We trim, drill and measure large mouldings in fenced cells. We want a floor-standing six-axis robot arm for heavy tools, delivered on its pedestal with a tool changer and a line sensor, to run from our existing control cabinets.

1. Payload 100 kg, tool changer included. Its centre of mass may lie 150 mm ahead of the flange and 150 mm off the flange's axis.
2. Reach 2,600 mm from the base axis to the wrist centre, all round, with no dead sector.
3. Axis speeds, base to flange: at least 90, 75, 100, 180, 200 and 270°/s. The wrist bends ±100° and rolls ±300°.
4. Repeatability ±0.1 mm.
5. Tool flange to ISO 9409-1-160-6-M10.
6. The arm's foot must fit our old mounts: eight M24 bolts in four pairs on a 920 mm circle, 15° apart within a pair. The pedestal lifts the foot 250 to 350 mm and stands within 1.2 m square of floor.
7. Everything together under 2,000 kg, for our 2 t crane.
8. Supply 400 V, 7.3 kVA. Our cables end in one size 32 B plug for the motors and two of size 16 B for data and tool. A 300 N tug on any plug must do no harm.
9. Dust and coolant spray: IP65.
10. An overrun with full load at the speeds above must not damage a casting. The arm must hold when power fails.
11. A damaged wrist is exchanged as one tested unit, without opening the arm. Any axis can be zeroed again in the cell.
12. 300 a year. Factory cost aim: €45,000 without the cabinet.

## Design

**What the load asks of the shoulder**

The reach splits into 350 mm from the base axis forward to the shoulder, 1,250 mm of link arm and 1,000 mm of arm, which runs 55 mm below the elbow. Stretched out, that gives 2,601 mm. The flange stands 210 mm beyond the wrist centre, and the payload's centre, ahead of it and off its axis, can lie 390 mm from the wrist centre. That is 2.64 m from the shoulder, where it pulls with 100 × 9.81 × 2.64 = 2,590 N m.

The arm's own weight is worse. I budget 170 kg for the link arm at 0.55 m, 210 kg for the arm with its motors at 1.35 m and 80 kg for the wrist at 2.2 m. That adds 5,400 N m, about 8,000 in all. These masses are estimates until castings are weighed.

A 26 N m servomotor through 215:1 at 85% efficiency gives 26 × 214.7 × 0.85 = 4,740 N m. Either the shoulder gets a far larger drive or something carries the dead weight. I choose a counterbalance. A coil spring would have to rise from 21 to 28 kN over 291 mm of stroke, which is 24 N/mm and so 870 mm of preload: too long to lie behind the column. Oil against nitrogen does it in a 63 mm bore with a 40 mm rod. The ring area is 1,861 mm², so 151 bar pulls 28 kN. With the link arm level the lever is 190 mm, which takes off 5,300 N m and leaves the drive about 2,700. The drive's worst case is another: link arm upright, arm stretched to the rear. There the cylinder still pulls backward with 21 kN × 66 mm = 1,400 N m and the arm adds 2,300, so the drive holds 3,700. Further back, the pull crosses the axis and helps.

The barrel sees at most an estimated 209 bar, in a quick move at 55 °C. Its 82.55 mm outside then gives 79 MPa of hoop stress at the bore, low for S235. A burst disc opens at 300 bar.

**Where the motors go**

A parallel linkage would keep the elbow drive down at the column. It saves 65 kg at the elbow, or 65 × 9.81 × 1.25 = 800 N m, but adds a crank, a rod and more pivots, and bars the arm from folding back. The counterbalance already pays for that weight, so the elbow drive sits at the elbow.

The three wrist motors weigh 12 kg each. In the wrist, 1.28 m further forward, they would load the shoulder with 36 × 9.81 × 1.28 = 450 N m more and take motor cables through the rolling joint. At the arm's rear end they offset the arm's weight instead. The middle one drives its tube directly and the outer two use toothed belts, 20 mm wide. The three tubes run one inside the other to the wrist. I estimate that the innermost whirls at 88 Hz, against 50 turns a second; that is to be tested.

| Axis | Static need, N m | Rated, N m | Motor rpm at the speed asked |
|---|---|---|---|
| 1 | none | 3,960 | 2,690 |
| 2 | 3,700 | 4,740 | 2,680 |
| 3 | 2,300 | 3,560 | 2,680 |
| 4 | 380 | 800 | 2,580 |
| 5 | 380 | 730 | 2,600 |
| 6 | 150 | 550 | 2,630 |

Axes 4 to 6 count the payload alone. All motors are rated at 3,000 rpm. Axis 3 could live with a smaller motor, but the cost aim decides for two motor types only: 900 of the large and 900 of the small a year.

The reducers are bought cycloidal units whose own bearings carry the joints; axis 5 has a ball bearing on its far side as well. On the first three axes a keyed pinion on the motor shaft drives them. Pilots, run-out and hardening can put that pinion up to 0.22 mm off centre, so I thin its teeth by 0.2 mm.

**Castings and plates**

Base, column and link arm are ductile iron, because stiffness counts there and weight hardly does. Arm, wrist body and tilting head are A356 aluminium, since every kilogram there loads two joints and the crane limit. At 300 a year sand casting with cores is right: die-casting tools for pieces this size would never pay back, and welded boxes would need many fitted parts and stress relief. The shapes get 1.5° of draft and 3 mm of stock on machined faces.

The foot sees about 10 kN m of static tilt, which I double for an emergency stop. Eight M24 bolts at 460 mm radius then carry 2 × 20 / (8 × 0.46) = 11 kN each. The pedestal is a square post of 12.7 mm plate between two rings. It bolts to a separate floor plate, so it can be levelled and lifted off without touching the anchors.

Guards, lids and brackets are cut plate. The two small connection boxes are sawn from one extrusion. The motor box is cast, as its stepped front suits no profile. The wrist's spur gears are hobbed and case-hardened, with the flanks left unground.

**Overrun**

Axis 1 turns more than once round, so a fixed stop would leave a dead sector. A buffer on the column pushes a loose ring along until the ring's dog meets one of two crash buffers on the base. That happens about 186° from the middle. With 2,200 kg m² stretched out, 90°/s means ½ × 2,200 × 1.57² = 2.7 kJ; each buffer takes 3.5 kJ once and is then replaced. Axes 2, 3 and 5 have polyurethane buffers on steel cores. Axes 4 and 6 have no stops, so only the control protects the tool's hose there. On the main axes the core's shank sits 40 mm deep in a bored seat, so its screw takes no blow.

**Cables, sealing and zeroing**

The leads to the moving links rise through a tube of 90 mm bore in the first reducer. One conduit passes inside the link arm with the leads of motors 3 to 6. A second runs outside it with the tool's air and signals. Every gear room has shaft seals or O-rings, and the boxes have rubber gaskets.

Each axis has a sprung feeler that drops into a hardened notch on the next link, so a fitter can zero it in place.

**Assembly and service**

The base is built up with its reducer, drum and column, then bolted down. The link arm follows. The wrist is built and tested on a bench, then plugged onto the arm: its pilot enters first, then coned splines find the three tubes. Twenty screws hold it, and axis 4 is turned to reach the four under the gear case. The arm goes on with its wrist and then gets the axis 3 motor, and the counterbalance is pinned in at its shortest length.

**Check against the brief**

- Payload: met on the motors' static torque, with axis 2 closest to its rating at 3,700 of 4,740 N m, on estimated masses. The reducers and castings under full load are to be tested.
- Reach: met, 2,601 mm. Full circle: met, ±185°.
- Speeds: met for each axis by itself, at 101, 83, 112, 209, 227 and 308°/s. Axes 1, 3 and 6 then need 3,003 to 3,015 rpm, a hair over their rating. Wrist: the joints turn ±120° and ±350°; whether the tool's hose follows that far is to be tested, once its loop is worked out for the ±300° asked.
- Repeatability: missed where axes 2 and 3 both float, elsewhere to be tested, and my main worry. Pinion play on axis 1 is 0.2 / 130 / 31 × 2,600 = 0.13 mm at the wrist. On axis 2 it is 0.16 mm, and it can float where the counterbalance nearly cancels the weight. Axis 3 adds 0.2 / 45 / 40 × 1,000 = 0.11 mm in the same plane. Where both float, that makes 0.27 mm and misses the 0.2 mm that ±0.1 spans, so the pinions need closer pilots and less play before release. Precise points should be approached from one side.
- Tool flange: met in its bolts, pin and pilot, and in the standard's rim of 200 mm. Only the front 16 mm of the flange are that wide. Behind them it measures 180, because the axis 6 feeler works there and its bracket has only 3 mm to spare beside the wrist's fork. A flange 200 mm wide right to its back would also strike the fork's root when axis 5 overruns. Foot pattern: met, eight M24 bolts in pairs 15° apart on a 920 mm circle.
- Pedestal: met, 305 mm high on a 1,050 mm square plate. Tool changer and line sensor: met, both are drawn at the flange.
- Mass: met by estimate, 1,738 kg. Safe lifting by the 2 t crane: missed until the column has its eyes.
- Plugs: met, one of size 32 B and two of 16 B. Supply of 7.3 kVA: to be tested over a real duty cycle. One large motor at its rating already gives 26 × 314 = 8.2 kW, so the joint draw must first be worked out and capped in the control. Existing cabinets: not shown; the buyer must tell us whether their drives suit these motors and resolvers.
- Plug tug: met. The box carrier is the weak piece: 300 N at the worst slant, 225 mm from its bolt line, bends it to 41 MPa there, and even S235 yields only at 235.
- IP65: to be tested.
- Overrun: to be tested. On axis 1 the crash buffer can take the energy with the power cut, 2.7 of 3.5 kJ, but at the full 101°/s that rises to 3.4 kJ and almost no reserve is left: the control must cap axis 1 at 90°/s, or the buffers must grow. The castings behind the stops are still to be proved.
- Holding without power: every motor has a spring-applied brake; to be tested.
- Wrist exchange and zeroing: met, with twenty screws outside the arm and a feeler on each of the six axes.
- Cost: not costed; every part must be priced against the €45,000 before release. Two motor types, sand castings, unground gear flanks and cut plate serve it.

Two more trade-offs are mine. The aluminium castings are used as cast, not aged, so they give away strength. And the column has no fork pocket, so the robot is lifted by crane and not by fork truck: a lone pocket on one side would tempt a driver to lift on one fork and tip the robot.

Safe lifting is still missed. Without lifting eyes the robot must hang in slings, and a sling can slip on a casting and drop it. The column must get eyes for the crane's full 2 t before release, as 1,738 kg is an estimate. To be worked out are the folded pose for the lift and its centre of mass, places for the eyes round that centre and above it, where the ropes pass the link arm and the counterbalance, and the iron that carries them. The model doesn't have the eyes yet.

design.py (build123d, millimetres) builds the pieces and their assembly, and ends with product, the parts list, where each made piece names the folder of its shop programs. Part 1 of 6:

FILE: design.py
import functools
import math
from bisect import bisect
from collections import namedtuple
from itertools import accumulate

from build123d import *


# Axes
PEDESTAL_H = 305
SHOULDER_X, SHOULDER_Z = 350, 750
LINK_L, ARM_L, ARM_DROP, FLANGE_X = 1250, 1000, 55, 210
LEAN, PITCH = 15.5, 1.7

# Threads and fits
THREAD_PITCH = {3: 0.5, 4: 0.7, 5: 0.8, 6: 1, 8: 1.25, 10: 1.5, 12: 1.75, 16: 2, 20: 2.5, 24: 3}
TAP_DRILL = {3: 2.5, 4: 3.3, 5: 4.2, 6: 5, 8: 6.8, 10: 8.5, 12: 10.2, 16: 14, 20: 17.5, 24: 21}
CLEAR = {3: 3.4, 4: 4.5, 5: 5.5, 6: 6.6, 8: 9, 10: 11, 12: 13.5, 16: 17.5, 20: 22, 24: 25}
COARSE = {5: 5.8, 10: 12}  # ISO 273, coarse series
FINE_PITCH = {10: 1, 16: 1.5}  # of oil and grease ports
PLAY, TIGHT, SEAT, LEAD = 0.04, 0.08, 0.01, 0.5  # on the diameter of a sliding fit, a press fit and a bearing's seat; the lead-in chamfer
PILOT_PLAY, PINION_PLAY = 0.1, 0.08  # on the diameter of the large pilots, which are milled; of those that centre a pinion among its gears
HUB_FIT = 0.01  # off the bore of a keyed hub, which is pressed on, or slid on at 120 C where the shaft is a motor's: 0.02 tight
GEAR_FIT = 0.03  # off the ground bore of the wrist's spur gears: 0.04 tight, which carries 100 N m without the key
CUP_FIT = 0.04  # off the seat of a drawn-cup needle bearing, which nothing else holds
CIRCLIPS = {30: (31.4, 1.3, 1.2, 25), 37: (39, 1.6, 1.5, 32), 55: (58, 2.15, 2, 47), 62: (65, 2.15, 2, 54),
            80: (83.5, 2.65, 2.5, 70)}  # DIN 472, by bore: the groove's diameter and width, the ring's thickness and hole
SHAFT_CLIPS = {16: (15.2, 1.1, 1, 20), 24: (22.9, 1.3, 1.2, 29)}  # DIN 471, by shaft: the groove's diameter and width, the ring's thickness and outside

EDGE_BREAK = 0.3  # on the cut edges of plates too large to tumble
STOCK, DRAFT = 3, 1.5  # machining stock and draft of the castings
Key = namedtuple("Key", "width height depth")  # low parallel keys, DIN 6885-3
KEY = Key(6, 4, 2.5)  # one section serves all keyed shafts, which carry 41 N m at most
KEY_L = {"Long key": 20, "Coupling key": 18, "Pulley key": 16, "Short key": 12}
Spline = namedtuple("Spline", "module teeth")  # involute and sliding: the wrist, its reducers and the mitre gears of A6 plug onto their shafts
SPLINES = {"A4": Spline(1, 48), "A5": Spline(1, 30), "small": Spline(0.5, 28), "flange": Spline(1, 18), "A6 mitre": Spline(0.5, 32), "hollow mitre": Spline(0.5, 48)}
SPLINE_TIP_D = {name: module * (teeth + 1.6) for name, (module, teeth) in SPLINES.items()}
SPLINE_BORE = {name: module * (teeth - 1.5) for name, (module, teeth) in SPLINES.items()}


def polar(r, angle, centre=(0, 0)):
    return centre[0] + r * math.cos(math.radians(angle)), centre[1] + r * math.sin(math.radians(angle))


def circle_of(r, count, first=0):
    return [polar(r, first + 360 * k / count) for k in range(count)]


def groups_of(r, groups, each, step, first=0):
    return [polar(r, first + 360 * g / groups + step * (k - (each - 1) / 2)) for g in range(groups) for k in range(each)]


def corners(x, y):
    return [(x, y), (-x, y), (-x, -y), (x, -y)]


# ---------------------------------------------------------------- sizes

# Pedestal
FLOOR_W, FLOOR_T, FOOT_RING_R, TOP_RING_R, TOP_RING_T, RING_HOLE_R = 1050, 25.4, 490, 486, 31.75, 200
POST_W, POST_T, POST_TURN = 540, 12.7, -30
POST_H = PEDESTAL_H - 2 * FLOOR_T - TOP_RING_T
FOOT_BOLTS = groups_of(460, 4, 2, 15, 45)  # the robot's standard hole pattern, 8 x M24
RING_BOLTS, RING_JACKS = circle_of(455, 8), circle_of(460, 4, 67.5)  # threads for levelling screws stand between the bolts
ANCHORS = corners(460, 460) + corners(460, 295) + corners(295, 460)

# Servomotors: flange square, spigot, screw circle and screw, shaft, key, housing length, travel in its screw slots
Motor = namedtuple("Motor", "square spigot circle screw shaft key length travel")
BELT_TAKE_UP = 2  # each way: a belt is tensioned by shifting its motor along a slotted pilot
MAIN_MOTOR, WRIST_MOTOR = Motor(190, 180, 215, 12, 32, 10, 172, 0), Motor(148, 130, 165, 10, 24, 8, 178, BELT_TAKE_UP)
SHAFT_L, MOTOR_FLANGE_T, SPIGOT_L, KEY_RISE = 58, 14, 3.5, 3
MOTOR_SEAL_GAP = 1.5  # between a main motor's spigot and the floor of its pilot, for an O-ring of 1.8

# Cycloidal reducers, from the output face inward: output flange, carrier, case neck, case flange and spigot, centre bore
Reducer = namedtuple("Reducer", "out_r out_l core_r length neck_r flange_r flange_from flange_to spigot_r spigot_to bore case_spots case_screw out_spots out_screw")
REDUCERS = {
    1: Reducer(200, 8, 176, 115, 208, 252, 50, 85, 190, 108, 128, circle_of(230, 16), 16, groups_of(158, 4, 3, 17, 65), 16),
    2: Reducer(150, 8, 148, 88, 175, 215, 35, 70, 170, 84, 56, circle_of(196, 20, 9), 12, groups_of(128, 4, 3, 16), 16),
    3: Reducer(118, 17, 114, 86, 135, 165, 36, 58, 130, 82, 32, circle_of(152, 24, 7.5), 10, groups_of(103, 3, 4, 12, 90) + groups_of(82, 3, 3, 15, 90), 12),
    4: Reducer(80, 3, 76, 74, 92, 108, 26, 48, 86, 78, 62, circle_of(100, 20, 9), 8, groups_of(62, 2, 4, 23, 90), 10),
    5: Reducer(78, 6, 71, 60, 84, 102, 36, 54, 77, 61, 30, circle_of(93, 16, 11.25), 8, groups_of(64, 3, 6, 15.5, 15), 8),
    6: Reducer(62, 6, 59, 56, 96, 96, 8, 40, 68, 57, 34, groups_of(87, 4, 3, 20, 45), 8, circle_of(38, 8, 22.5), 10)}
CENTRE_TEETH, CRANK_TEETH, RING_PINS = 104, {2: 92, 3: 72}, {2: 42, 3: 40}
CASE_LIPS = {2: (149, 88.5), 3: (100, 87), 4: (37.5, 86), 5: (16, 61), 6: (17, 57)}  # the lip that closes a case at its input: inner radius, height
SEAL_CORD, SEAL_SLOT = 2, (2.7, 1.6)  # the O-rings that come with a reducer, and their grooves: 20% squeeze, 73% fill
FACE_SEAL_R, SPIGOT_SEAL_AT = {1: 191, 2: 108, 3: 73, 4: 50, 5: 45, 6: 25}, 3  # in the output face; on the case's spigot, from its flange
# All gears run in oil. Radial shaft seals close each room: shaft, outside, width, and where the seal begins along its axis
Seal = namedtuple("Seal", "shaft outside width at")
SHAFT_SEALS = {"A1 lower seal": Seal(352, 370, 8, 96), "A1 inner seal": Seal(128, 144, 10, 88), "Tube seal": Seal(100, 120, 12, 88),
               "A4 input seal": Seal(60, 75, 8, 77), "A5 input seal": Seal(40, 47, 4, 56), "A6 input seal": Seal(17, 26, 6, 44),
               "Head seal": Seal(65, 80, 8, 70)}
CASE_PORTS = {1: (60, [-78.75]), 3: (42, [90]), 4: (35, [90, 270]), 5: (29, [90, 270]), 6: (25, [90, 270])}  # to fill and drain: height and angles
A4_DOWELS, DOWEL_D, DOWEL_L = circle_of(62, 2), 10, 24
UNIT_RATIO = {1: 31, 4: 86, 5: 52, 6: 39}
PINION_TEETH, SOCKET_D, SOCKET_FROM, SOCKET_TO = 18, 48, 8, 72
PINIONS = {1: (2.5, 116, 28), 2: (1.5, 143, 19), 3: (1.25, 164, 14)}  # module, reach from the motor's flange, face width
BACKLASH, GROUND_BACKLASH, MITRE_BACKLASH = 0.03, 0.01, 0.04  # of the module: off the teeth of made gears, of the reducers' ground gears and of mitre gears
PINION_BACKLASH = 0.2  # off a pinion's teeth: it may stand 0.29 off centre, where pilots, run-out and quench add up to 0.22; 0.4 arcmin at the axis
# The made gears keep their hobbed flanks after hardening, since the shop grinds no teeth

# End stops: a polyurethane jacket on a core of 42CrMo4, whose shank stands in a bored seat; the screw only keeps it there.
# In a crash the core bends at about 190 kN and takes up what the jacket leaves of A2's 1.7 kJ or A3's 0.8 kJ
BUFFER_D, BUFFER_L, BUFFER_CORE_D, BUFFER_SHANK, BUFFER_SINK, BUFFER_BOSS_R, BUFFER_BOSS_L = 50, 50, 36, 40, 18, 32, 58
WRIST_BUFFER_SINK = 16  # A5 has 0.3 kJ at most: an M16 screw clamps its core to a flat pad
# A1 turns more than once round: the column's buffer carries a drag ring along until its dog meets a crash buffer on an abutment of the base.
DRAG_R, DRAG_T, DRAG_Z, DRAG_SEAT_R, DOG_ANGLE, DOG_R = 245, 15.88, 270, 216, 9, 350
KEEPER_Z, KEEPER_T, KEEPER_R = 286.5, 2, (205, 215)  # a retaining ring in a groove of the reducer's neck keeps the drag ring on its shoulder
BASE_STOP_R, BASE_STOP_ANGLE, BASE_STOP_Z, COLUMN_STOP_R, COLUMN_STOP_Z = 325, 29.5, 280, 272, 322
CRASH_D, CRASH_L, CRASH_FLOOR = 50, 85, 8
ABUTMENT, ABUTMENT_Z = [(291, 78, 6), (351, 78, 6), (332, 140, 10), (274, 140, 10)], (140, 308)  # outward, and onward from the buffer's front
STOP_WALL_Z, STOP_WALL_ANGLE = 250, 62  # the wall that ties the two abutments together
DRAG_SWING = BASE_STOP_ANGLE - DOG_ANGLE

# Mastering: at A1 0, A2 -90, A3 90 and A4 to A6 0, the feeler of each cartridge drops into a notch on the next link
GAUGE_REACH = {1: 26, 2: 124, 3: 76, 4: 76, 5: 76, 6: 26}  # from the cartridge's seat to its feeler's tip, at rest
NOTCH_D, NOTCH_H, NOTCH_SHANK, NOTCH_FIT, FEELER_GAP = 12, 5, 6, 0.03, 1  # each is pressed into a reamed hole
# The seats of cartridges and notches are cast with stock, and faced in the holding that cuts their link's joint: diameters of the spot faces
GAUGE_SPOT_D, NOTCH_SPOT_D = {1: 32, 2: 28, 3: 26, 5: 21}, {1: 40, 3: 30, 4: 22}

# Base frame and drum
BASE_R, BASE_FLAT, BASE_PAD_Z, BASE_TOP = 492, 434, 44, 215
DRUM_Z, DRUM_R, DRUM_T, DRUM_ANGLE = (112, 312), (424, 392), 1.52, 152
BOX_X, BOX_Y, BOX_L, BOX_WALL, BOX_FACE, LID_T = 130, 150, 76, 4, 9, 3.04
GASKET_T, GASKET_GAP = 1.5, 1.2  # under each lid, free and squeezed
CARRIER_T, CARRIER_W, CARRIER_Z = 4.76, 258, (12, 302)
BOXES = [(-208, 135), (0, 165), (208, 135)]  # y and z of the tool line box, the motor box and the resolver box
PORTS = [(-208, 156), (0, 222), (208, 156)]  # where their leads pass the carrier
MOTOR_BOX, MOTOR_BOX_WALL, MOTOR_BOX_DEPTHS, MOTOR_BOX_STEP = (326, 214), 7, (92, 122), 126  # width and height; it is deeper below the step
MOTOR_BOX_R, MOTOR_BOX_INSIDE = 10, [size / 2 - MOTOR_BOX_WALL for size in MOTOR_BOX]
MOTOR_BOX_SPOTS = corners(*MOTOR_BOX_INSIDE) + circle_of(MOTOR_BOX_INSIDE[0], 2) + corners(55, MOTOR_BOX_INSIDE[1])[:2]
MOTOR_SOCKET_AT, SPARE_SPOT_D, SPARE_PORTS = (82, -44), 32, [(y, 62) for y in range(-120, 121, 48)]
LID_SPOTS = corners(BOX_X / 2 - 7, BOX_Y / 2 - 7)
DRAIN_ANGLE, DRAIN_HOLE_D = -CASE_PORTS[1][1][0], 16  # where the pipe that drains A1 passes the drum
BOARD_W, BOARD_H, BOARD_T, BOARD_GAP = 104, 118, 1.6, 10
BOARD_PLUGS = {axis: (-26 + 26 * ((axis - 1) % 3), 40 if axis < 4 else -40) for axis in range(1, 7)}  # one for each resolver
BOARD_DATA_PLUG = (-40, 0)
BOARD_SPOTS = corners(BOARD_W / 2 - 5, BOARD_H / 2 - 5)

# Rotating column
GEAR_Z, DISH_Z, DISH_TOP, RIM_Z, DECK_Z, DISH_X = 300, 318, 332, 348, 360, 32
# The dish is a bowl. At the near rear corner it flares out under the counterbalance, and its rim sweeps up into the outer lug.
BOWL_ROWS = [  # height, the dish's radius, and the corner's x, y and radius
    (DISH_Z, 404, -190, -190, 170), (330, 419, -234, -222, 150), (RIM_Z, 428, -288, -265, 120), (372, 429, -348, -314, 80), (400, 429, -398, -356, 44),
    (440, 429, -428, -381, 20)]
BOWL_INSIDE = [(0, DISH_TOP), (376, DISH_TOP, 110), (419, RIM_Z + 2), (419, 720), (0, 720)]
DECK = [(DISH_X, 0, 232), (-430, -240, 135)]  # the raised floor over the hub, which runs out to the lugs and carries their pull
DECK_SLOPE = [(DISH_TOP - 1, 100), (338, 66), (352, 30), (DECK_Z, 0)]  # height, and how far outside the deck
RELIEF, RELIEF_ANGLES = [(0, DISH_Z - 2), (318, DISH_Z - 2), (232, 344), (0, 344)], (-95, 165)  # under the deck, away from the lugs
A1_MOTOR_Z, A1_MOTOR_ANGLE = 420, 110
A1_MOTOR = polar(PINIONS[1][0] * (CENTRE_TEETH + PINION_TEETH) / 2, A1_MOTOR_ANGLE)
CABLE_TUBE_D, CABLE_TUBE_BORE, CABLE_TUBE_Z, CABLE_TUBE_SEAT = 100, 90, 336, 28
HOUSING_Y, HOUSING_R, HOUSING_END, HOUSING_MOUTH, HOUSING_WALL, A2_FACE_Y, A2_MOTOR_Y = -20, 230, 238, 152, 12, -15, 20
NECK_ROWS = [(330, 74, 352, -24, 217, 3, 3), (400, 86, 338, -16, 192, 3.2, 3.2), (480, 102, 386, -14, 166, 3.6, 3.6), (590, 130, 470, -13, 142, 4, 4),
             (700, 165, 535, -12, 122, 4, 4)]
NECK_FLOOR_ROW = (DECK_Z + 2, 84, 338, -16, 196, 3.2, 3.2)  # of the room inside: the wall thickens toward its root
RIB_T, RIB_FROM, RIB_ANGLE = 18, (-300, -84), 10.5
RIB = [(0, 338), (0, 680), (170, 760), (370, 890, 80), (430, 975, 25), (500, 962), (500, 900), (425, 750), (425, 338)]
TRUNNION, LUG_GAP, LUG_T, LUG_BOSS = (-352, 627), 132, 28, 40
OUTER_LUG, LUG_SKEW, CRADLE_R = [(-456, 340), (-399, 707, 16), (-342, 707, 24), (-35, 380, 200), (240, 340)], 3.5, 70
INNER_LUG = [(-376, 335), (-404, 366), (-400, 700, 25), (-290, 700, 25), (-200, 335)]
GUARD_R, GUARD_T, GUARD_ANGLE = (382, 484), 4.76, 55
GUARD_SPOTS = [polar(394, angle, (DISH_X, 0)) for angle in (-48, -18, 18, 48)]
BAND_R, BAND_T, BAND_Y, BAND_ANGLES, BAND_SCREWS = 236, 3.04, (-76, 2), (-18, 104), (-10, 43, 96)
BUFFERS = [(138, 921), (116, 852)]  # they end A2's travel backward and forward
A2_DATUM_D = 58  # bored with the motor's pilot; the reducer's pilot is cut true to it
A2_FLAT_R = 142  # the A2 motor and the heads of the A2 screws bear on one milled face

# Link arm: x forward, z along it, A2 on the y axis
LINK_WALL, LINK_MID = 11, 190
LINK_ROWS = [  # along, front, rear, inner side, outer side, fullness outside and inside
    (-201, -24, 24, 120, 262, 3, 3), (-186, -78, 78, 104, 280, 3.4, 5), (-142, -144, 142, 98, 305, 3.6, 6), (-85, -190, 186, 96, 350, 3.8, 5),
    (-30, -208, 232, 96, 386, 4.4, 4), (25, -211, 248, 96, 404, 4.6, 3.6), (110, -205, 212, 99, 418, 4, 3.6), (210, -195, 164, 105, 430, 3.5, 4.4),
    (400, -178, 131, 117, 442, 3.4, 5), (650, -157, 130, 129, 446, 3.5, 5), (900, -139, 134, 138, 444, 3.8, 5), (1080, -132, 136, 141, 432, 4, 5),
    (1180, -145, 145, 141, 396, 4, 6), (1250, -154, 154, 141, 356, 4, 6), (1320, -137, 137, 141, 322, 3.8, 6), (1380, -83, 83, 146, 295, 3.4, 5),
    (1402, -22, 22, 158, 272, 3, 3)]
LINK_BACK = [(-300, -402), (500, -402), (800, -398), (1075, -384)]  # the flat outer side: along, y
SCOOP = [LINK_BACK[-1], (1108, -318), (1180, -268), (1280, -248), (1420, -232)]
HOOD_LIP = [(-190, -36), (-120, 8), (-15, 50), (90, 44), (175, 2), (240, -62)]
HUB_Y, HUB_R, HUB_FACE_Y, HUB_ROOM = -85, 232, -228, 41
ELBOW_Y, A3_FACE_Y, ELBOW_FLOOR_Y, ELBOW_RECESS_R, ELBOW_BOSS_R = -135, -150, -180, 128, 62
EAR, EAR_R, EAR_Y, ROD_Y, ROD_SLOT = (-215, 10), 54, (-172, -338), -240, 60
PIN_D, PIN_SHANK_D, PIN_HEAD_D, PIN_RECESS, PIN_SEAT_L = 40, 48, 74, 44, 110
PIN_GROOVE_D, PIN_GROOVE_W, PIN_SCREW_L = 45, 10.5, 20  # a set screw in a groove keeps each pivot pin in
PIN_GROOVE_AT = {"Trunnion pin": LUG_T / 2 - LUG_BOSS, "Link pin": -12}
LINK_STOPS = [(76, 261), polar(255, 258.7)]  # the second, which ends the forward travel
LINK_HOLDERS = [(20, 186, -410), (0, 1040, -394)]  # x, z and the y of their bosses
LINK_BOSSES, LINK_BOSS_Y = [(x, z) for x in (-46, 88) for z in (508, 655)], -411
SCOOP_HOLDER_Z = 1163

# Arm: x along it, A3 on the y axis
ARM_WALL, ARM_REAR, ARM_REAR_T, ARM_NOSE, A3_CASE_Y, A3_MOTOR_Y, A3_ROOM_Y = 12, -242, 18, 620, -92, 100, -49
ARM_ROWS = [  # along, top, bottom, half width, fullness
    (ARM_REAR - STOCK, 180, -290, 82, 9), (-150, 184, -281, 82, 6), (0, 174, -245, 85, 4), (120, 128, -211, 101, 3), (220, 84, -189, 112, 2.4),
    (340, 63, -176, 114, 2.1), (480, 56, -169, 111, 2), (570, 54, -165, 109, 2), (ARM_NOSE + STOCK, 54, -164, 109, 2)]
MOTOR_PITCH, BULKHEAD, ARM_BEARING_X, PINION_WAY_D = 152, (-112, -82), -104, 28
WRIST_MOTOR_Z = {4: -ARM_DROP - MOTOR_PITCH, 5: -ARM_DROP + MOTOR_PITCH, 6: -ARM_DROP}
ARM_STOP, ARM_STOP_Y = polar(238, 13), -118
BELT_WINDOW, BELT_COVER, BELT_COVER_AT, BELT_COVER_Y = (62, 210), (90, 238), (-181, -ARM_DROP), 86  # on the far side
BELT_COVER_SPOTS = [(side * (BELT_COVER[0] / 2 - 7), z) for side in (-1, 1) for z in (-100, 0, 100)]
HOSE_PLATE_Z, HOSE_PLATE_T, HOSE_PLATE_SPOTS = 90, 9.53, [(x, y) for x in (290, 400) for y in (-24, 24)]
# Both conduits reach the arm ahead of the link's sweep: at either end of A3's travel they pass the casting by more than 20.
ARM_HOLDERS, JUNCTION = [(312, -76, 0), (402, -76, 30)], (350, 92)  # the inner and the main holder: x, y, and how far it is turned
ARM_PADS = [(390, -184), (590, -172)]  # under the arm, for a dress pack: x and z
JUNCTION_SIZE = (120, 100, 135)
MAIN_CONDUIT_D, INNER_CONDUIT_D, HOSE_D = 78, 58, 54
SEGMENT_D, SEGMENT_L, SEGMENTS, HOSE_BORE, HOSE_SLEEVE_D, HOSE_FLANGE_T = 68, 24, 39, 46, 80, 10  # the hose is a chain of segments, and ends in a sleeve at the tool

# Belts and shafts of the wrist drive
PULLEY_TEETH, BELT_PITCH, BELT_W, PULLEY_W, GROOVE_D, GROOVE_DEPTH = 32, 8, 20, 24, 5.2, 3.4  # HTD 8M
PULLEY_R = PULLEY_TEETH * BELT_PITCH / 2 / math.pi - 0.7
BELT_X = {4: -176, 5: -210}
# Three tubes run through the arm, one in the other, and end in splines: stock, its bore, the rear seat and its length, from, to
Tube = namedtuple("Tube", "stock hole seat seat_l start end")
TUBES = {4: Tube(50.8, 41.275, 50, 43, -131, 602), 5: Tube(38.1, 25.4, 35, 28, -160, 586), 6: Tube(22.225, 11.1, 20, 21, -183, 553.5)}
SPLINE_FROM, CHIP_ROOM, END_PLAY = {4: 576, 5: 560, 6: 526}, 8, 0.5
A5_TUBE_BEARING_X = TUBES[5].start + TUBES[5].seat_l - 10  # a sealed ball bearing in the A4 pulley carries the A5 tube, and holds it endwise
# Until the wrist is on, a guide in the arm's nose holds the A4 tube, and a bronze ring on each inner tube holds that in the next; in service none of them touches.
# The tubes stand 0.3, 0.6 and 0.9 off centre at most, and the splines' cones catch 2.2. The wrist's pilot enters before any spline.
GUIDE_GAP, GUIDE_X, GUIDE_RIM_X = 0.3, (552, 564), (582, 589.5)
RING_SEAT_D, RING_SEAT_L, GUIDE_RING_W = {5: 37, 6: 21}, 15, 10  # each ring is pressed on behind its tube's mouth
SPLINE_CONE, SEAL_CONE = (1.5, 2.5), (1.5, 5)  # lead-ins: on the radius, and along; those that pass a seal's lip are to DIN 3760, and polished
# The wrist's own input shafts carry the mitre gears and their thrust
A5_INPUT_D, A5_INPUT_TO, A5_BEARING_SUNK, NEEDLE_AT = 40, 703, 6, 40  # its bearings lie in the A4 reducer's carrier and input
A6_INPUT_D, A6_BEARINGS_X = 17, (626, 691)

# Wrist: x along A4, A5 on the y axis
WRIST_REAR, FORK_ROOT, CHEEK_IN, CHEEK_OUT, CHEEK_R, CHEEK_RECESS_R, CHEEK_FLOOR = -332, -178, 98, 142, 93, 80, 130
WRIST_ROWS = [  # along, near side, far side, half height, fullness
    (WRIST_REAR - 2 - STOCK, -91, 91, 91, 2), (-300, -91, 91, 90, 2.2), (-238, -92, 92, 90, 2.5), (-212, -114, 100, 94, 3), (-182, -142, 112, 100, 3.8),
    (-120, -154, 120, 102, 4.6), (-60, -156, 120, 99, 6), (0, -156, 120, CHEEK_R, 7), (46, -156, 120, 81, 7), (78, -155, 120, 51, 7), (92, -150, 116, 14, 5)]
WRIST_MODULE, GEAR_W, GEAR_HUB, GEAR_BORE, WRIST_TEETH = 2, 12, 2, 25, {"neck": 40, "idler": 80, "axle": 60}
IDLER_BORE, IDLER_LIP, IDLER_SPACER_L = 37, 1, 5.5
IDLER_X = -WRIST_MODULE * (WRIST_TEETH["idler"] + WRIST_TEETH["axle"]) / 2
NECK_X = IDLER_X - WRIST_MODULE * (WRIST_TEETH["idler"] + WRIST_TEETH["neck"]) / 2
GEAR_CASE = [(NECK_X, 0, 64), (IDLER_X, 0, 98), (0, 0, 78), (IDLER_X, 0, 98)]
CASE_FLOOR, CASE_FACE, CASE_RIM, COVER_T, GEAR_Y = 109, 143, 13, 12.7, {6: 113, 5: 127.5}
SLEEVE_D, SLEEVE_FROM, SLEEVE_FLANGE_R, SLEEVE_FLANGE_T = 65, 38, 48, 5
CROSS_D, CROSS_END_D, CROSS_FROM, CROSS_TO, CROSS_SPLINE, CROSS_SHOULDER, NOSE = 15, 12, -73, 150, (-61.5, -44), -34, 19.5
AXLE_SHIM_T = 1  # under the A5 axle shaft's end, picked to leave it 0.1 of end play between the reducer's input and the cover's bearing
AXLE_FLOOR = CHEEK_IN + CROSS_FROM - AXLE_SHIM_T
NECK_CAP_Y, NECK_BORE, NECK_BORE_L, CAP_R = -93, 86, 65, 48
CHEEK_CAST, CHEEK_PAD_R, A4_SPOT_D, A4_SPOT_DEPTH = 100, 80, 22, 2  # the near cheek as cast, round its milled pad; the seats of the A4 screws
A5_NOTCH_Y, DISC_D, DISC_W = 101, 100, 20  # the notch stays 1 clear of the head's nose; the cutter that faces the near cheek
PULLER_D, PULLER_W = 88, 3  # the step under the collar of each cap, for a puller's claws
NECK_FLAT_Z, NECK_FLAT_L = 89, 24  # two shallow flats on the neck, where it is clamped for machining
CROSS_MITRE_BACK, RELIEF_D = 62, 24  # the hub of the gear on the cross shaft; the room behind a bearing's inner ring
MITRE_TOE, MITRE_SPLINE_TO, MITRE_SEAT_FROM, A6_MITRE_BACK = 22.5, 29, 35.5, 39  # from the apex: each small mitre gear has a circlip, a spline and a centring seat
SMALL_MITRE, LARGE_MITRE = (2, 28, 10), (2.5, 32, 11)  # module, teeth, face width
HEAD_R, HEAD_NOSE_R, HEAD_FACE_Y, HEAD_FAR_Y, HEAD_END, HEAD_BEARING_X = 102, 95, -44, 93, 132, 40
TYPE_PLATE, TYPE_PLATE_T, TYPE_PLATE_AT, TYPE_PLATE_SPOTS = (20, 54), 1.52, (116, -90), [(0, -21), (0, 21)]  # sunk in a flat, so that it passes the cheek
A6_FACE_X = HEAD_END + REDUCERS[6].flange_to
FLANGE_R, FLANGE_CIRCLE, FLANGE_PILOT, FLANGE_PILOT_L = 90, 160, 100, 14  # ISO 9409-1-160-6-M10
FLANGE_RIM_R, FLANGE_RIM_T = 100, 16  # the standard's rim lies ahead of the A6 notch, and clears the fork's root when A5 overruns
FLANGE_SINK_D, FLANGE_SINK, TOOL_PILOT_L = 17.5, 6, 8
FLANGE_SPLINE, FLANGE_NECK = (126, 148), 108
BRACKET_T, BRACKET_W, BRACKET_ANGLE, BRACKET_SCREWS, A6_GAUGE_X = 12.7, 24, 315, (96, 118), 186  # carries the A6 cartridge over the flange, behind its rim

# Counterbalance: x along the rod, the trunnions on the y axis
# Oil at 112 bar on 18.6 cm2 at the shortest length; 291 of stroke squeeze the 2.2 l of nitrogen to 151 bar, or 209 in a quick move at 55 C: 70% of the burst disc's pressure.
# It takes 5300 N m off A2 with the link arm level.
PEAK_BAR, BURST_BAR, VESSEL_L = 209, 300, 220
SHELL_X, SHELL_SIDE, SHELL_FLAT, SHELL_TOP, SHELL_WALL = (-192, 366), 125, 88, 162, 5
SHELL_SCREWS, SHELL_SEAM_Z, SHELL_SEAM_T, SHELL_BANDS = (-160, -60, 120, 280), 169, 8, {-192: 130, -32: 126, 26: 126, 349: 130}  # x, and how far round
SHELL_COVER_SPOTS, SHELL_HATCH_R = corners(108, 70) + corners(36, 140), 45
SHELL_BAND_H, SHELL_STOCK, SHELL_SPOT_D = 5, 1.5, {"clear": 11, "foot": 22}  # the seats of its screws are spot-faced
# The front is sunk between its rim and a collar round the rod, with a fan of ribs and a boss in each corner
SHELL_PANEL, SHELL_PANEL_DEPTH, SHELL_COLLAR_R, SHELL_RIB_T = [(-116, 82), (-84, 112), (1, 112)], 12, 46, 8
SHELL_RIB_ENDS, SHELL_CORNER = [(-118, 28), (-113, 82), (-62, 112)], (-113, 82)
CORD_BRACKET, CORD_BRACKET_SPOTS = [(42, 164, 2), (232, 164, 2), (232, 182, 4), (82, 258, 8), (42, 258, 4)], [(70, 170), (200, 170)]
CORD_CLAMP_AT, CORD_CLAMP_SIZE, CORD_D = (62, 234), (34, 44, 42), 8
CORD_CLAMP_SPOTS, CORD_LANES = [(0, -15), (0, 15)], (9, 21, 33)
FOOT_X, FOOT_H, MANIFOLD_X, MANIFOLD_W, MANIFOLD_H = (-75, 52), 114.3, (290, 340.8), 114.3, 240
FOOT_W = 2 * (SHELL_SIDE - SHELL_WALL)
BARREL_D, BARREL_BORE, BARREL_X, TIE_SPOTS = 82.55, 63, (-60, 296), corners(43, 33)
TIE_L, TIE_SINK_D = 300, 20
TIE_HEAD_X = MANIFOLD_X[0] + 18 - TIE_L
ROD_D, PISTON_D, PISTON_X, EYE_SHANK, VESSEL_Z = 40, 62.5, (-56, -16), 85, 97  # the buffers end A2's travel 18 before the piston meets the head
SPIGOT_D, SPIGOT_FROM = 28, PISTON_X[1] - 12  # the rod's plain spigot in the piston, on the oil's side of the thread, has a closed groove for an O-ring
ROD_NECK_D, ROD_NECK_L, EYE_RING_D, EYE_RING_W = 37, 14, 50, 40  # the neck leads the rod into its seals, and takes a tommy bar
GLAND_D, GLAND_L, GLAND_COLLAR_D, GLAND_COLLAR_T, GLAND_NOSE = 56, 19, 62, 8, 10  # the oil presses the collar onto its shoulder
PIN_AT = Vector(SHOULDER_X, 0, SHOULDER_Z) + Vector(EAR[0], 0, EAR[1]).rotate(Axis.Y, -LEAN) - Vector(TRUNNION[0], 0, TRUNNION[1])
ROD_TILT, EYE_X = math.degrees(math.atan2(PIN_AT.Z, PIN_AT.X)), PIN_AT.length
ROD_END = EYE_X - EYE_SHANK

# Tool: z up from the flange's face
TOOL_PLATE_T, CHANGER_R, CHANGER_H = 9.53, 95, 64
TOOL_PLATE = [(-152, -45, 10), (-105, -100, 10), (184, -100, 10), (184, 25, 10), (66, 125, 20), (60, 266, 10), (-50, 266, 10), (-70, 115, 20), (-152, 45, 10)]
STRUT_W, STRUT_H, STRUT_T, STRUT_L, STRUT_ANGLE, STRUT_AT = 101.6, 63.5, 3.175, 234, 36, (138, -38)
SENSOR_PLATE_T, SENSOR_SIZE, SENSOR_HOOD = 6.35, (42, 112, 82), (8, 26)  # depth, width, height; the window's hood stands out, and is so high
SENSOR_AT = (0, -22)
SENSOR_SPOTS = [(SENSOR_AT[0] + side * 40, SENSOR_AT[1] + 10) for side in (-1, 1)]
AMPLIFIER_SIZE, AMPLIFIER_AT, AMPLIFIER_FOOT = (72, 96, 27), (10, -112), 6  # on the strut's back: width, length, height
HOSE_END = (5, 222)


# ---------------------------------------------------------------- sketches, holes and lofts

Holes = namedtuple("Holes", "face spots d depth tap pitch", defaults=(0, 0))
ADD, SUBTRACT, INTERSECT = Mode.ADD, Mode.SUBTRACT, Mode.INTERSECT


def facing(way, at, centre=(0, 0)):
    """The plane that looks along way ("+X" to "-Z") at that coordinate; centre is on the other two axes, in their order."""
    k, sign = "XYZ".index(way[1]), int(way[0] + "1")
    origin, normal = list(centre), [0, 0, 0]
    origin.insert(k, at)
    normal[k] = sign
    return Plane(origin, x_dir=(0, 1, 0) if k == 0 else (1, 0, 0), z_dir=normal)


def outline(points, plane=Plane.XZ):
    """A closed sketch through points; a third number rounds that corner, or chamfers it if negative."""
    face = Face(Wire.make_polygon([(p[0], p[1], 0) for p in points]))
    for p in points:
        if len(p) > 2:
            corner = [face.vertices().sort_by_distance((p[0], p[1], 0))[0]]
            face = face.fillet_2d(p[2], corner) if p[2] > 0 else face.chamfer_2d(-p[2], -p[2], corner)
    return plane * (face if face.normal_at().Z > 0 else -face)


def belt_line(circles, plane=Plane.XY):
    """The sketch that a taut band encloses round circles (x, y, r), listed anticlockwise."""
    ways = [math.degrees(math.atan2(b[1] - a[1], b[0] - a[0]) - math.acos((a[2] - b[2]) / math.dist(a[:2], b[:2])))
            for a, b in zip(circles, circles[1:] + circles[:1])]
    edges = []
    for k, (c, after) in enumerate(zip(circles, circles[1:] + circles[:1])):
        start, sweep = ways[k - 1], (ways[k] - ways[k - 1]) % 360
        edges.append(Edge.make_three_point_arc(*(polar(c[2], start + sweep * f, c) for f in (0, 0.5, 1))))
        edges.append(Edge.make_line(polar(c[2], ways[k], c), polar(after[2], ways[k], after)))
    return plane * Face(Wire(edges))


def slab(sketch, way, depth, mode=ADD):
    """Extrudes a sketch along way ("+X" to "-Z")."""
    extrude(sketch, depth, dir=facing(way, 0).z_dir, mode=mode)


def turn(points, face=Plane.XY, mode=ADD):
    """Revolves the half section (radius, height above face) about the normal of face."""
    revolve(outline(points, Plane(face.origin, face.x_dir, -face.y_dir)), Axis(face.origin, face.z_dir), mode=mode)


def peg(face, r, low, high, mode=ADD, edge=0):
    """A round boss or room on face, from low to high above it; with edge it is drafted, and its top is rounded or, up to 2, chamfered."""
    top = (r - (high - low) * math.tan(math.radians(DRAFT)), high, edge if edge > 2 else -0.7 * edge) if edge else (r, high)
    turn([(0, low), (r, low), top, (0, high)], face, mode)


def bore(face, steps, above=0):
    """A stepped bore under face: (diameter, depth) for each step, with a lead-in at its mouth."""
    r = steps[0][0] / 2
    points, top = [(0, above), *([(r + LEAD, above)] if above else []), (r + LEAD, 0)], LEAD
    for d, depth in steps:
        points += [(d / 2, -top), (d / 2, -depth)]
        top = depth
    turn([*points, (0, -top)], face, SUBTRACT)


def tapped(face, spots, m, depth):
    return Holes(face, spots, TAP_DRILL[m], depth + 3 * THREAD_PITCH[m], (m, depth))


def tapped_through(face, spots, m, depth):
    return Holes(face, spots, TAP_DRILL[m], depth + 3 * THREAD_PITCH[m], (m, depth + 2 * THREAD_PITCH[m]))


def ported(face, spots, m, depth, drilled):
    return Holes(face, spots, m - FINE_PITCH[m], drilled, (m, depth), FINE_PITCH[m])


def cleared(face, spots, m, depth):
    return Holes(face, spots, CLEAR[m], depth + 1)


def gauge_hole(face, depth):
    """A mastering cartridge's thread, and the way of its feeler."""
    return Holes(face, [(0, 0)], TAP_DRILL[12], depth + 6, (12, depth + 4 if depth <= 17 else 17))


def notch_hole(face):
    return Holes(face, [(0, 0)], NOTCH_SHANK, NOTCH_SHANK + 1)


def notch_face(axis, gauge_face, along):
    """Where the notch under a cartridge sits, with its groove along that way."""
    return Plane(gauge_face.offset(-GAUGE_REACH[axis] - FEELER_GAP - NOTCH_H).origin, x_dir=along, z_dir=gauge_face.z_dir)


def spot_face(face, d):
    peg(face, d / 2, 0, 2 * STOCK, SUBTRACT)


def cutter_room(face, low, high):
    """What an end mill sweeps to cut a flat with its side: a rectangle between two corners on face."""
    return outline([(x, y, 10.5) for x, y in (low, (high[0], low[1]), high, (low[0], high[1]))], face)


def buffer_holes(face, spots, wall=BUFFER_BOSS_L + 2):
    """The threads under the seats of buffers."""
    return tapped_through(face.offset(-BUFFER_SHANK), spots, 12, wall - BUFFER_SHANK)


def buffer_seats(h):
    for at in seats(h, BUFFER_SHANK):
        bore(Plane(at), [(BUFFER_CORE_D + PLAY, BUFFER_SHANK)])


def radial(r, angle, z):
    """The plane that looks away from the z axis."""
    return Plane((*polar(r, angle), z), x_dir=(0, 0, 1), z_dir=(*polar(1, angle), 0))


def drill(*patterns):
    """Drilled and tapped holes, each with the drill's point."""
    tools = []
    for h in patterns:
        r = h.d / 2
        thread = [(h.tap[0] / 2, 0), (h.tap[0] / 2, -h.tap[1]), (r, -h.tap[1])] if h.tap else [(r, 0)]
        tool = Solid.revolve(outline([(0, 0), *thread, (r, -h.depth), (0, -h.depth - 0.6 * r)]), 360, Axis.Z)
        tools += [tool.moved(h.face.location * Pos(*spot)) for spot in h.spots]
    add(tools, mode=SUBTRACT)


def holes_on(way, at, spots):
    """A face and its spots for a hole pattern, from spots on the other two axes in their order."""
    face = facing(way, at)
    return face, [tuple(face.to_local_coords(facing(way, at, spot).origin))[:2] for spot in spots]


def seats(h, lift=0):
    """Where the screws of a hole pattern bear."""
    return [h.face.location * Pos(*spot, lift) for spot in h.spots]


def threads_of(h):
    m, depth = h.tap
    return [{"male": False, "d": m, "pitch": h.pitch or THREAD_PITCH[m], "from": list(at.position), "to": list((at * Pos(0, 0, -depth)).position)}
            for at in seats(h)]


def clip_groove(face, d):
    """The groove of a circlip in a bore of diameter d, from face upward."""
    groove_d, width, *_ = CIRCLIPS[d]
    peg(face, groove_d / 2, 0, width, SUBTRACT)


def keyway_in_hub(d, width=0, rise=0):
    """Its width, and how far from the axis its floor lies."""
    return width or KEY.width, d / 2 + (rise or KEY.height - KEY.depth) + 0.2


def hub_keyway(bore_d, low, high, *size):
    """A hub's keyway along z, toward +x."""
    width, floor = keyway_in_hub(bore_d, *size)
    slab(outline([(0, -width / 2), (floor, -width / 2), (floor, width / 2), (0, width / 2)], facing("+Z", low)), "+Z", high - low, SUBTRACT)


def key_outline(face, start, length):
    return belt_line([(0, start + KEY.width / 2, KEY.width / 2), (0, start + length - KEY.width / 2, KEY.width / 2)], face)


def keyway_floor(d, start, length):
    return key_outline(facing("+X", d / 2 - KEY.depth), start, length)


def shaft_keyway(d, start, length):
    """A shaft's closed keyway along z, toward +x."""
    slab(keyway_floor(d, start, length), "+X", 10, SUBTRACT)


def half_tooth(module, teeth, backlash, r):
    """Half the angle that an involute tooth of 20 degrees spans at radius r."""
    pitch_r = module * teeth / 2
    involute = lambda at: math.tan(a := math.acos(min(pitch_r * math.cos(math.radians(20)) / at, 1))) - a
    return math.degrees((math.pi / 2 - backlash) / teeth + involute(pitch_r) - involute(r))


def gear_outline(module, teeth, backlash=BACKLASH):
    """Involute teeth with a rounded root; the first stands on +x."""
    root_r, tip_r = module * (teeth / 2 - 1.25), module * (teeth / 2 + 1)
    half = lambda r: half_tooth(module, teeth, backlash, r)
    start_r = root_r + 0.4 * module
    foot = half(start_r) + math.degrees(0.3 * module / root_r)
    flank = [(root_r, min(foot, 178 / teeth)), (root_r + 0.12 * module, (foot + 2 * half(start_r)) / 3),
             *((r, half(r)) for r in (start_r + (tip_r - start_r) * k / 5 for k in range(6)))]
    edges = []
    for k in range(teeth):
        rise, fall = ([Vector(*polar(r, 360 * k / teeth + side * a)) for r, a in flank] for side in (-1, 1))
        edges += [Edge.make_spline(rise), Edge.make_three_point_arc(rise[-1], polar(tip_r, 360 * k / teeth), fall[-1]), Edge.make_spline(fall[::-1]),
                  Edge.make_line(fall[0], polar(root_r, 360 * (k + 1) / teeth - flank[0][1]))]
    return Face(Wire(edges))


def cut_teeth(module, teeth, low, high, backlash=BACKLASH):
    """Hobs the gaps into a blank on the z axis."""
    gaps = Face(Wire.make_circle(module * (teeth / 2 + 2)), [gear_outline(module, teeth, backlash).outer_wire()])
    slab(facing("+Z", low) * gaps, "+Z", high - low, SUBTRACT)


def spline_points(name):
    """The outline of a splined hole."""
    module, teeth = SPLINES[name]
    flank = [(r, half_tooth(module, teeth, -BACKLASH, r)) for r in (SPLINE_BORE[name] / 2, module * teeth / 2, module * (teeth / 2 + 1))]
    return [polar(r, 360 * k / teeth + a) for k in range(teeth) for r, a in [(r, -a) for r, a in flank] + flank[::-1]]


def hub_spline(name, low, high):
    slab(outline(spline_points(name), facing("+Z", low)), "+Z", high - low, SUBTRACT)


def section(x, y0, y1, z0, z1, n, mid):
    """The outline across X at x: y0 to y1 wide at height mid, z0 to z1 high. n above and below: 2 is an ellipse, 6 nearly square."""
    y, half, edges = (y0 + y1) / 2, (y1 - y0) / 2, []
    for high, power in zip((z1 - mid, z0 - mid), n):
        lean = min(math.tan(math.radians(DRAFT)) * abs(high), 0.6 * half)
        turns = [k * math.pi / 400 for k in range(401)]
        rise = [abs(math.sin(t)) ** (2 / power) if 0 < k < 400 else 0 for k, t in enumerate(turns)]
        fine = [Vector(x, y + (half - lean * r) * math.copysign(abs(math.cos(t)) ** (2 / power), math.cos(t)), mid + high * r) for t, r in zip(turns, rise)]
        chords = [b - a for a, b in zip(fine, fine[1:])]  # the spline's points lie closer where the outline turns
        run = [0, *accumulate(math.sqrt(a.length * (a.length + 4 * a.get_angle(b))) for a, b in zip(chords, chords[1:] + chords[-2:-1]))]
        spots = [(bisect(run, s := run[-1] * k / 12) - 1, s) for k in range(1, 12)]
        points = [fine[0], *(fine[i] + (fine[i + 1] - fine[i]) * ((s - run[i]) / (run[i + 1] - run[i])) for i, s in spots), fine[-1]]
        ways = [Vector(0, -lean, way * high).normalized() * (b - a).length for way, (a, b) in ((1, points[:2]), (-1, points[-2:]))]
        edges.append(Edge.make_spline(points, ways, parameters=list(range(13)), scale=False))
    return Wire(edges)


def even(rows, count):
    """Rows at even steps, on curves that pass through the given ones and never overshoot them."""
    steps = [math.hypot(b[0] - a[0], max(abs(v - u) for u, v in zip(a[1:5], b[1:5]))) for a, b in zip(rows, rows[1:])]
    rates = [[(v - u) / h for u, v in zip(a, b)] for a, b, h in zip(rows, rows[1:], steps)]
    slopes = [rates[0], *([2 * p * q / (p + q) if p * q > 0 else 0 for p, q in zip(a, b)] for a, b in zip(rates, rates[1:])), rates[-1]]
    out = []
    for i in range(count):
        s, k = i * sum(steps) / (count - 1), 0
        while k < len(steps) - 1 and s > steps[k]:
            s, k = s - steps[k], k + 1
        t, h = s / steps[k], steps[k]
        out.append([(1 + 2 * t) * (1 - t) ** 2 * a + t * (1 - t) ** 2 * h * p + t * t * (3 - 2 * t) * b + t * t * (t - 1) * h * q
                    for a, b, p, q in zip(rows[k], rows[k + 1], slopes[k], slopes[k + 1])])
    return out


def lofted(rows, at, mid=0, wall=0, count=24):
    """A smooth solid through rows (x, y0, y1, z0, z1, n above, n below), widest at height mid; with wall, the room inside it."""
    near = [(rows[max(k - 1, 0)], rows[min(k + 1, len(rows) - 1)]) for k in range(len(rows))]
    rows = [(r[0], *(r[i] + wall * math.hypot(1, (b[i] - a[i]) / (b[0] - a[0])) * (1 if i % 2 else -1) for i in range(1, 5)), *r[5:])
            for r, (a, b) in zip(rows, near)]
    return Solid.make_loft([at * section(*r[:5], r[5:], mid) for r in even(rows, count)])


# ---------------------------------------------------------------- castings: the skin and the room as cast, then what is machined

LOCATING_D, LOCATING_SUNK = 6.8, 6  # holes that the big castings are held by on the machine, and the room for their screws' heads
DRUM_SLOPE = (DRUM_R[0] - DRUM_R[1]) / (DRUM_Z[1] - DRUM_Z[0])


def drum_face(angle, z, out=0):
    """The plane that touches the drum cover's inside at that angle and height."""
    normal = Vector(*polar(1, angle), DRUM_SLOPE).normalized()
    return Plane(Vector(*polar(DRUM_R[0] - DRUM_SLOPE * (z - DRUM_Z[0]), angle), z) + normal * out, x_dir=polar(1, angle + 90), z_dir=normal)


EARTH_SPOT, EARTH_PAD_R, CLEAT_SPOT = (466, 0), 22, (452, 66)  # the earthing point, and a thread for its lead's cleat
BOND_FACE = facing("+Z", 168, (-330, 112))  # where the harness's earth lead is screwed on
DRUM_SCREWS = [(side * angle, 128) for side in (-1, 1) for angle in (140, 148)]
BASE_STOPS = {side: Plane((0, 0, 0), x_dir=polar(1, side * BASE_STOP_ANGLE), z_dir=(0, 0, 1)) for side in (-1, 1)}  # x runs along a crash buffer's front
ABUTMENT_FACES = [Plane(at.from_local_coords((BASE_STOP_R, side * CRASH_L, BASE_STOP_Z)), x_dir=at.x_dir, z_dir=-side * at.y_dir) for side, at in BASE_STOPS.items()]
ABUTMENT_ROOMS = [cutter_room(at.offset(BASE_STOP_Z - CRASH_D / 2 - 3), (BASE_STOP_R - 48, side * (CRASH_L - 12) - 12), (BASE_STOP_R + 40, side * (CRASH_L - 12) + 12))
                  for side, at in BASE_STOPS.items()]
A1_GAUGE_SPOT = (-20, 364)
A1_GAUGE = facing("+Z", DISH_TOP + STOCK, A1_GAUGE_SPOT)
A1_NOTCH = notch_face(1, A1_GAUGE, (*A1_GAUGE_SPOT, 0))
BASE_HOLES = {
    **{f"stop {k}": tapped(face, [(0, 0)], 8, 16) for k, face in enumerate(ABUTMENT_FACES)},
    "notch": notch_hole(A1_NOTCH),
    "foot": Holes(facing("+Z", BASE_PAD_Z), FOOT_BOLTS, CLEAR[24], BASE_PAD_Z + 1),
    "pins": Holes(facing("+Z", BASE_PAD_Z), circle_of(462, 4, 45), 16, BASE_PAD_Z + 1),
    "earth": tapped(facing("+Z", BASE_PAD_Z), [EARTH_SPOT], 12, 16),
    "cleat": tapped(facing("+Z", 54), [CLEAT_SPOT], 8, 16),
    "bond": tapped(BOND_FACE, [(0, 0)], 8, 14),
    "gear": tapped(facing("+Z", BASE_TOP), REDUCERS[1].case_spots, 16, 23),
    "carrier": tapped(*holes_on("-X", -BASE_FLAT, [(y, 32) for y in (-150, -50, 50, 150)]), 10, 18),
    **{f"drum {k}": tapped(drum_face(angle, z), [(0, 0)], 6, 16) for k, (angle, z) in enumerate(DRUM_SCREWS)}}
BASE_LOCATING = Holes(facing("+Z", 200), [polar(340, angle) for angle in (70, 135, 225, 290)], LOCATING_D, 90)
BASE_WINDOW = [(-380, -80, 20), (-286, -80, 20), (-286, 80, 20), (-380, 80, 20)]  # for the cables
BASE_PADS = [[(*polar(460, angle + side * 8), 27) for side in (-1, 1)] for angle in (45, 135, 225, 315)]


@functools.cache
def base_skin():
    foot_r = DRUM_R[0] - 0.3  # room for the rolled cover
    seat_r = foot_r - DRUM_SLOPE * 30
    with BuildPart() as part:
        turn([(0, -STOCK), (BASE_R + 1, -STOCK), (BASE_R, 38), (BASE_R - 4, 42), (434, 58, 26), (429, DRUM_Z[0] - 3), (427, DRUM_Z[0] - 0.6),
              (foot_r, DRUM_Z[0] - 0.6), (seat_r, DRUM_Z[0] + 30), (seat_r - 2, DRUM_Z[0] + 32), (seat_r - 12, DRUM_Z[0] + 32),
              (seat_r - 15, 128), (seat_r - 22, 126), (267, 195), (261, 203), (260, BASE_TOP + STOCK), (0, BASE_TOP + STOCK)])
        peg(BOND_FACE, 14, -26, 0, edge=2)
        peg(A1_NOTCH, 18, -175, STOCK, edge=2)
        for side, at in BASE_STOPS.items():  # two abutments, braced by a wall and by a rib to the reducer's ring
            extrude(outline([(x, side * y, r) for x, y, r in ABUTMENT[::side]], at.offset(ABUTMENT_Z[0])), ABUTMENT_Z[1] - ABUTMENT_Z[0], taper=DRAFT)
            extrude(belt_line([(300, side * 106, 14), (256, side * 90, 14)], at.offset(160)), 52, taper=DRAFT)
        wall = [(BASE_STOP_R + side * half, z) for side in (1, -1) for half, z in ((13, 155), (10, STOP_WALL_Z - 3), (7, STOP_WALL_Z))[::side]]
        revolve(outline(wall).rotate(Axis.Z, -STOP_WALL_ANGLE), Axis.Z, 2 * STOP_WALL_ANGLE)
        slab(outline([(-BASE_FLAT, -10), (BASE_FLAT, -10), (BASE_FLAT - 8, 310), (8 - BASE_FLAT, 310)], facing("+X", -500)), "+X", 1000, INTERSECT)
        split(bisect_by=Plane((-BASE_FLAT - STOCK, 0, 60), z_dir=(1, 0, -math.tan(math.radians(DRAFT)))))
    return part.part

@functools.cache
def base_room():
    with BuildPart() as part:
        turn([(0, -10), (452, -10), (451, 19), (447, 23), (425, 30), (416, 42), (412, 95), (403, 108), (272, 178), (262, 180), (187, 182), (186, 230), (0, 230)])
        slab(outline([(-416, -12), (416, -12), (408, 232), (-408, 232)], facing("+X", -404)), "+X", 1000, INTERSECT)  # the flats have a wall behind them
        for spot in FOOT_BOLTS:
            turn([(0, -12), (24, -12), (26, 50), (0, 50)], facing("+Z", 0, spot), SUBTRACT)
        extrude(outline(BASE_WINDOW, facing("+Z", 100)), 120, taper=DRAFT)
    return part.part


def make_base_frame():
    with BuildPart() as part:
        add(base_skin())
        add(base_room(), mode=SUBTRACT)
        peg(facing("-Z", 0), 520, 0, 10, SUBTRACT)
        peg(facing("+Z", BASE_TOP), 266, 0, 10, SUBTRACT)
        bore(facing("+Z", BASE_TOP), [(2 * REDUCERS[1].spigot_r + PILOT_PLAY, 40)])
        for pad in BASE_PADS:
            slab(belt_line(pad, facing("+Z", BASE_PAD_Z)), "+Z", 80, SUBTRACT)
        peg(facing("+Z", BASE_PAD_Z, EARTH_SPOT), EARTH_PAD_R, 0, 40, SUBTRACT)
        peg(facing("-X", -BASE_FLAT), 300, 0, 10, SUBTRACT)
        for room in ABUTMENT_ROOMS:
            slab(room, "+Z", 60, SUBTRACT)
        spot_face(A1_NOTCH, NOTCH_SPOT_D[1])
        drill(*BASE_HOLES.values(), BASE_LOCATING)
    return part.part.solid()


def motor_holes(motor, face):
    return tapped(face, circle_of(motor.circle / 2, 4, 45), motor.screw, 19)


def motor_seat(motor, face, through, depth):
    bore(face, [(motor.spigot + PINION_PLAY, SPIGOT_L + MOTOR_SEAL_GAP), (through, depth)])


def shoulder_face(way, y):
    return facing(way, y, (SHOULDER_X, SHOULDER_Z))


def band_face(angle, y, out=0):
    x, z = polar(BAND_R + out, angle, (SHOULDER_X, SHOULDER_Z))
    return Plane((x, y, z), x_dir=(0, 1, 0), z_dir=(math.cos(math.radians(angle)), 0, math.sin(math.radians(angle))))


A1_MOTOR_FACE = Plane((*A1_MOTOR, A1_MOTOR_Z), x_dir=polar(1, A1_MOTOR_ANGLE), z_dir=(0, 0, 1))
RIB_FACE = Plane((*RIB_FROM, 0), x_dir=polar(1, RIB_ANGLE), z_dir=polar(1, RIB_ANGLE - 90))
LUG_FACES = [facing("-Y", ROD_Y - LUG_GAP - LUG_BOSS, TRUNNION), facing("+Y", ROD_Y + LUG_GAP + LUG_BOSS, TRUNNION)]
PIN_SCREW_FROM, PIN_SCREW_TAP = 60, 46  # from the pin's axis
DISH_HOLDER, DISH_HOLDER_Z, DECK_HOLDER = (398, -4), 342, (120, -150)
A2_GAUGE_ANGLE, A2_GAUGE_R, A2_GAUGE_Y = -43, 222, -150
A2_GAUGE = facing("-Y", A2_GAUGE_Y, polar(A2_GAUGE_R, A2_GAUGE_ANGLE))  # on the link arm
A2_NOTCH = Plane(Pos(SHOULDER_X, 0, SHOULDER_Z) * notch_face(2, A2_GAUGE, (A2_GAUGE.origin.X, 0, A2_GAUGE.origin.Z)).location)
COLUMN_STOP = facing("-Z", COLUMN_STOP_Z, (-COLUMN_STOP_R, 0))
COLUMN_HOLES = {
    "A1": tapped(*holes_on("-Z", GEAR_Z, REDUCERS[1].out_spots), 16, 28),
    "A1 motor": motor_holes(MAIN_MOTOR, A1_MOTOR_FACE),
    "A2": cleared(shoulder_face("+Y", A2_MOTOR_Y), REDUCERS[2].out_spots, 16, A2_MOTOR_Y - A2_FACE_Y + STOCK),
    "A2 motor": motor_holes(MAIN_MOTOR, shoulder_face("+Y", A2_MOTOR_Y)),
    "guard": tapped_through(*holes_on("-Z", DISH_Z, GUARD_SPOTS), 8, 22),
    "buffers": buffer_holes(*holes_on("-Y", HOUSING_Y, BUFFERS)),
    "stop": buffer_holes(COLUMN_STOP, [(0, 0)]),
    "notch": notch_hole(A2_NOTCH),
    "dish holder": tapped(facing("+Z", DISH_HOLDER_Z, DISH_HOLDER), [(0, -34), (0, 34)], 8, 12),
    "deck holder": tapped(facing("+Z", DECK_Z, DECK_HOLDER), [(0, -34), (0, 34)], 8, 12),
    "oil": ported(facing("+Z", DECK_Z), [(-60, -88)], 16, 27, 30),
    "bond": tapped(facing("+Z", DECK_Z), [(40, -120)], 8, 13),
    "pins": tapped(*holes_on("-X", TRUNNION[0] - PIN_SCREW_FROM, [(ROD_Y + side * (LUG_GAP + LUG_T / 2), TRUNNION[1]) for side in (-1, 1)]), 10, PIN_SCREW_TAP),
    "gauge": gauge_hole(A1_GAUGE, A1_GAUGE.origin.Z - DISH_Z),
    **{f"band {k}": tapped(band_face(angle, -9), [(0, 0)], 6, 11) for k, angle in enumerate(BAND_SCREWS)}}
COLUMN_LOCATING = [Holes(facing("+Z", DECK_Z), [(-330, -240), (-230, -300), (-200, 270), (240, -285), (270, 260), (-320, 80)], LOCATING_D, 44),
                   Holes(*holes_on("-Y", -80, [(-150, 700), (-20, 770), (50, 650), (-215, 510)]), LOCATING_D, 80),
                   Holes(*holes_on("-Y", -424, [(-110, 425), (-215, 510)]), LOCATING_D, 62)]


def column_bowl():
    rims = [belt_line([(DISH_X, 0, r), corner], facing("+Z", z)) for z, r, *corner in BOWL_ROWS]
    cradle = Plane((TRUNNION[0], ROD_Y - LUG_GAP - 4, 0), x_dir=polar(1, 90 - LUG_SKEW), z_dir=polar(1, -LUG_SKEW))
    with BuildPart() as outside:
        loft(rims)
        slab(rims[-1], "+Z", 300)
    with BuildPart() as part:
        peg(Plane.XY, 640, GEAR_Z, RIM_Z)
        slab(outline(OUTER_LUG, facing("-Y", -290)), "-Y", 150)
        turn(BOWL_INSIDE, facing("+Z", 0, (DISH_X, 0)), SUBTRACT)
        extrude(outline([(0, DECK_Z, CRADLE_R), (200, DECK_Z), (200, 720), (0, 720)], cradle), 300, both=True, mode=SUBTRACT)
        loft([belt_line([(x, y, r + out) for x, y, r in DECK], facing("+Z", z)) for z, out in DECK_SLOPE])
        add(outside.part, mode=INTERSECT)
        revolve(outline(RELIEF, Plane((DISH_X, 0, 0), polar(1, RELIEF_ANGLES[0]), polar(1, RELIEF_ANGLES[0] - 90))), Axis((DISH_X, 0, 0), (0, 0, 1)),
                RELIEF_ANGLES[1] - RELIEF_ANGLES[0], mode=SUBTRACT)
    return part.part


@functools.cache
def column_skin():
    with BuildPart() as part:
        add(column_bowl())
        turn([(0, GEAR_Z - 5), (DRAG_SEAT_R, GEAR_Z - 5), (DRAG_SEAT_R + 3, 350), (0, 350)])
        peg(COLUMN_STOP, BUFFER_BOSS_R + 1, -BUFFER_BOSS_L, 0)
        peg(A1_GAUGE, 15, -8, STOCK, edge=1)
        slab(belt_line([(0, side * 22, 31) for side in (-1, 1)], COLUMN_HOLES["dish holder"].face), "-Z", 16)
        slab(outline(INNER_LUG, facing("-Y", ROD_Y + LUG_GAP + LUG_T)), "-Y", LUG_T)
        for face in LUG_FACES:
            peg(face, 46, -20, STOCK, edge=2)
        peg(facing("+Y", ROD_Y - LUG_GAP, TRUNNION), 42, -12, 0)
        extrude(outline(RIB, RIB_FACE), RIB_T / 2, both=True)
        extrude(outline([(185, DECK_Z + 6, 30), (385, DECK_Z + 6, 30), (385, 600, 70), (185, 600, 70)], RIB_FACE), RIB_T, both=True, mode=SUBTRACT)  # cable window
        add(lofted([(z, -x1, -x0, -y1, -y0, *n) for z, x0, x1, y0, y1, *n in NECK_ROWS], LINK_PLANE, -70, count=12))
        turn([(0, HOUSING_Y - STOCK), (BAND_R, HOUSING_Y - STOCK), (BAND_R, BAND_Y[1]), (HOUSING_R, BAND_Y[1] + 10), (HOUSING_R - 2, 142, 70),
              (172, HOUSING_END, 14), (0, HOUSING_END)], shoulder_face("+Y", 0))
        slab(belt_line([(*BUFFERS[0], BUFFER_BOSS_R), (*BUFFERS[1], BUFFER_BOSS_R), (204, 894, 20)], facing("-Y", HOUSING_Y + BUFFER_BOSS_L)), "-Y", BUFFER_BOSS_L + STOCK)
        slab(outline([(*spot, 22) for spot in corners(96, 96)], A1_MOTOR_FACE.offset(STOCK)), "-Z", 32)
        peg(A1_MOTOR_FACE, 72, DECK_Z - A1_MOTOR_Z - 8, -20)
        for spot in circle_of(88, 4, 45):
            slab(outline([(0, 0), *(polar(12, angle + math.degrees(math.atan2(spot[1], spot[0])), spot) for angle in (-70, 70))], A1_MOTOR_FACE.offset(-20)),
                 "-Z", 46)
        turn([(0, -10), (136, -10), (135, 36, -3), (CABLE_TUBE_D / 2 - 4, 36), (CABLE_TUBE_D / 2 - 4, 70), (0, 70)], facing("+Z", GEAR_Z), SUBTRACT)
        peg(A1_MOTOR_FACE, 30, GEAR_Z - A1_MOTOR_Z - 10, 10, SUBTRACT)
    return part.part
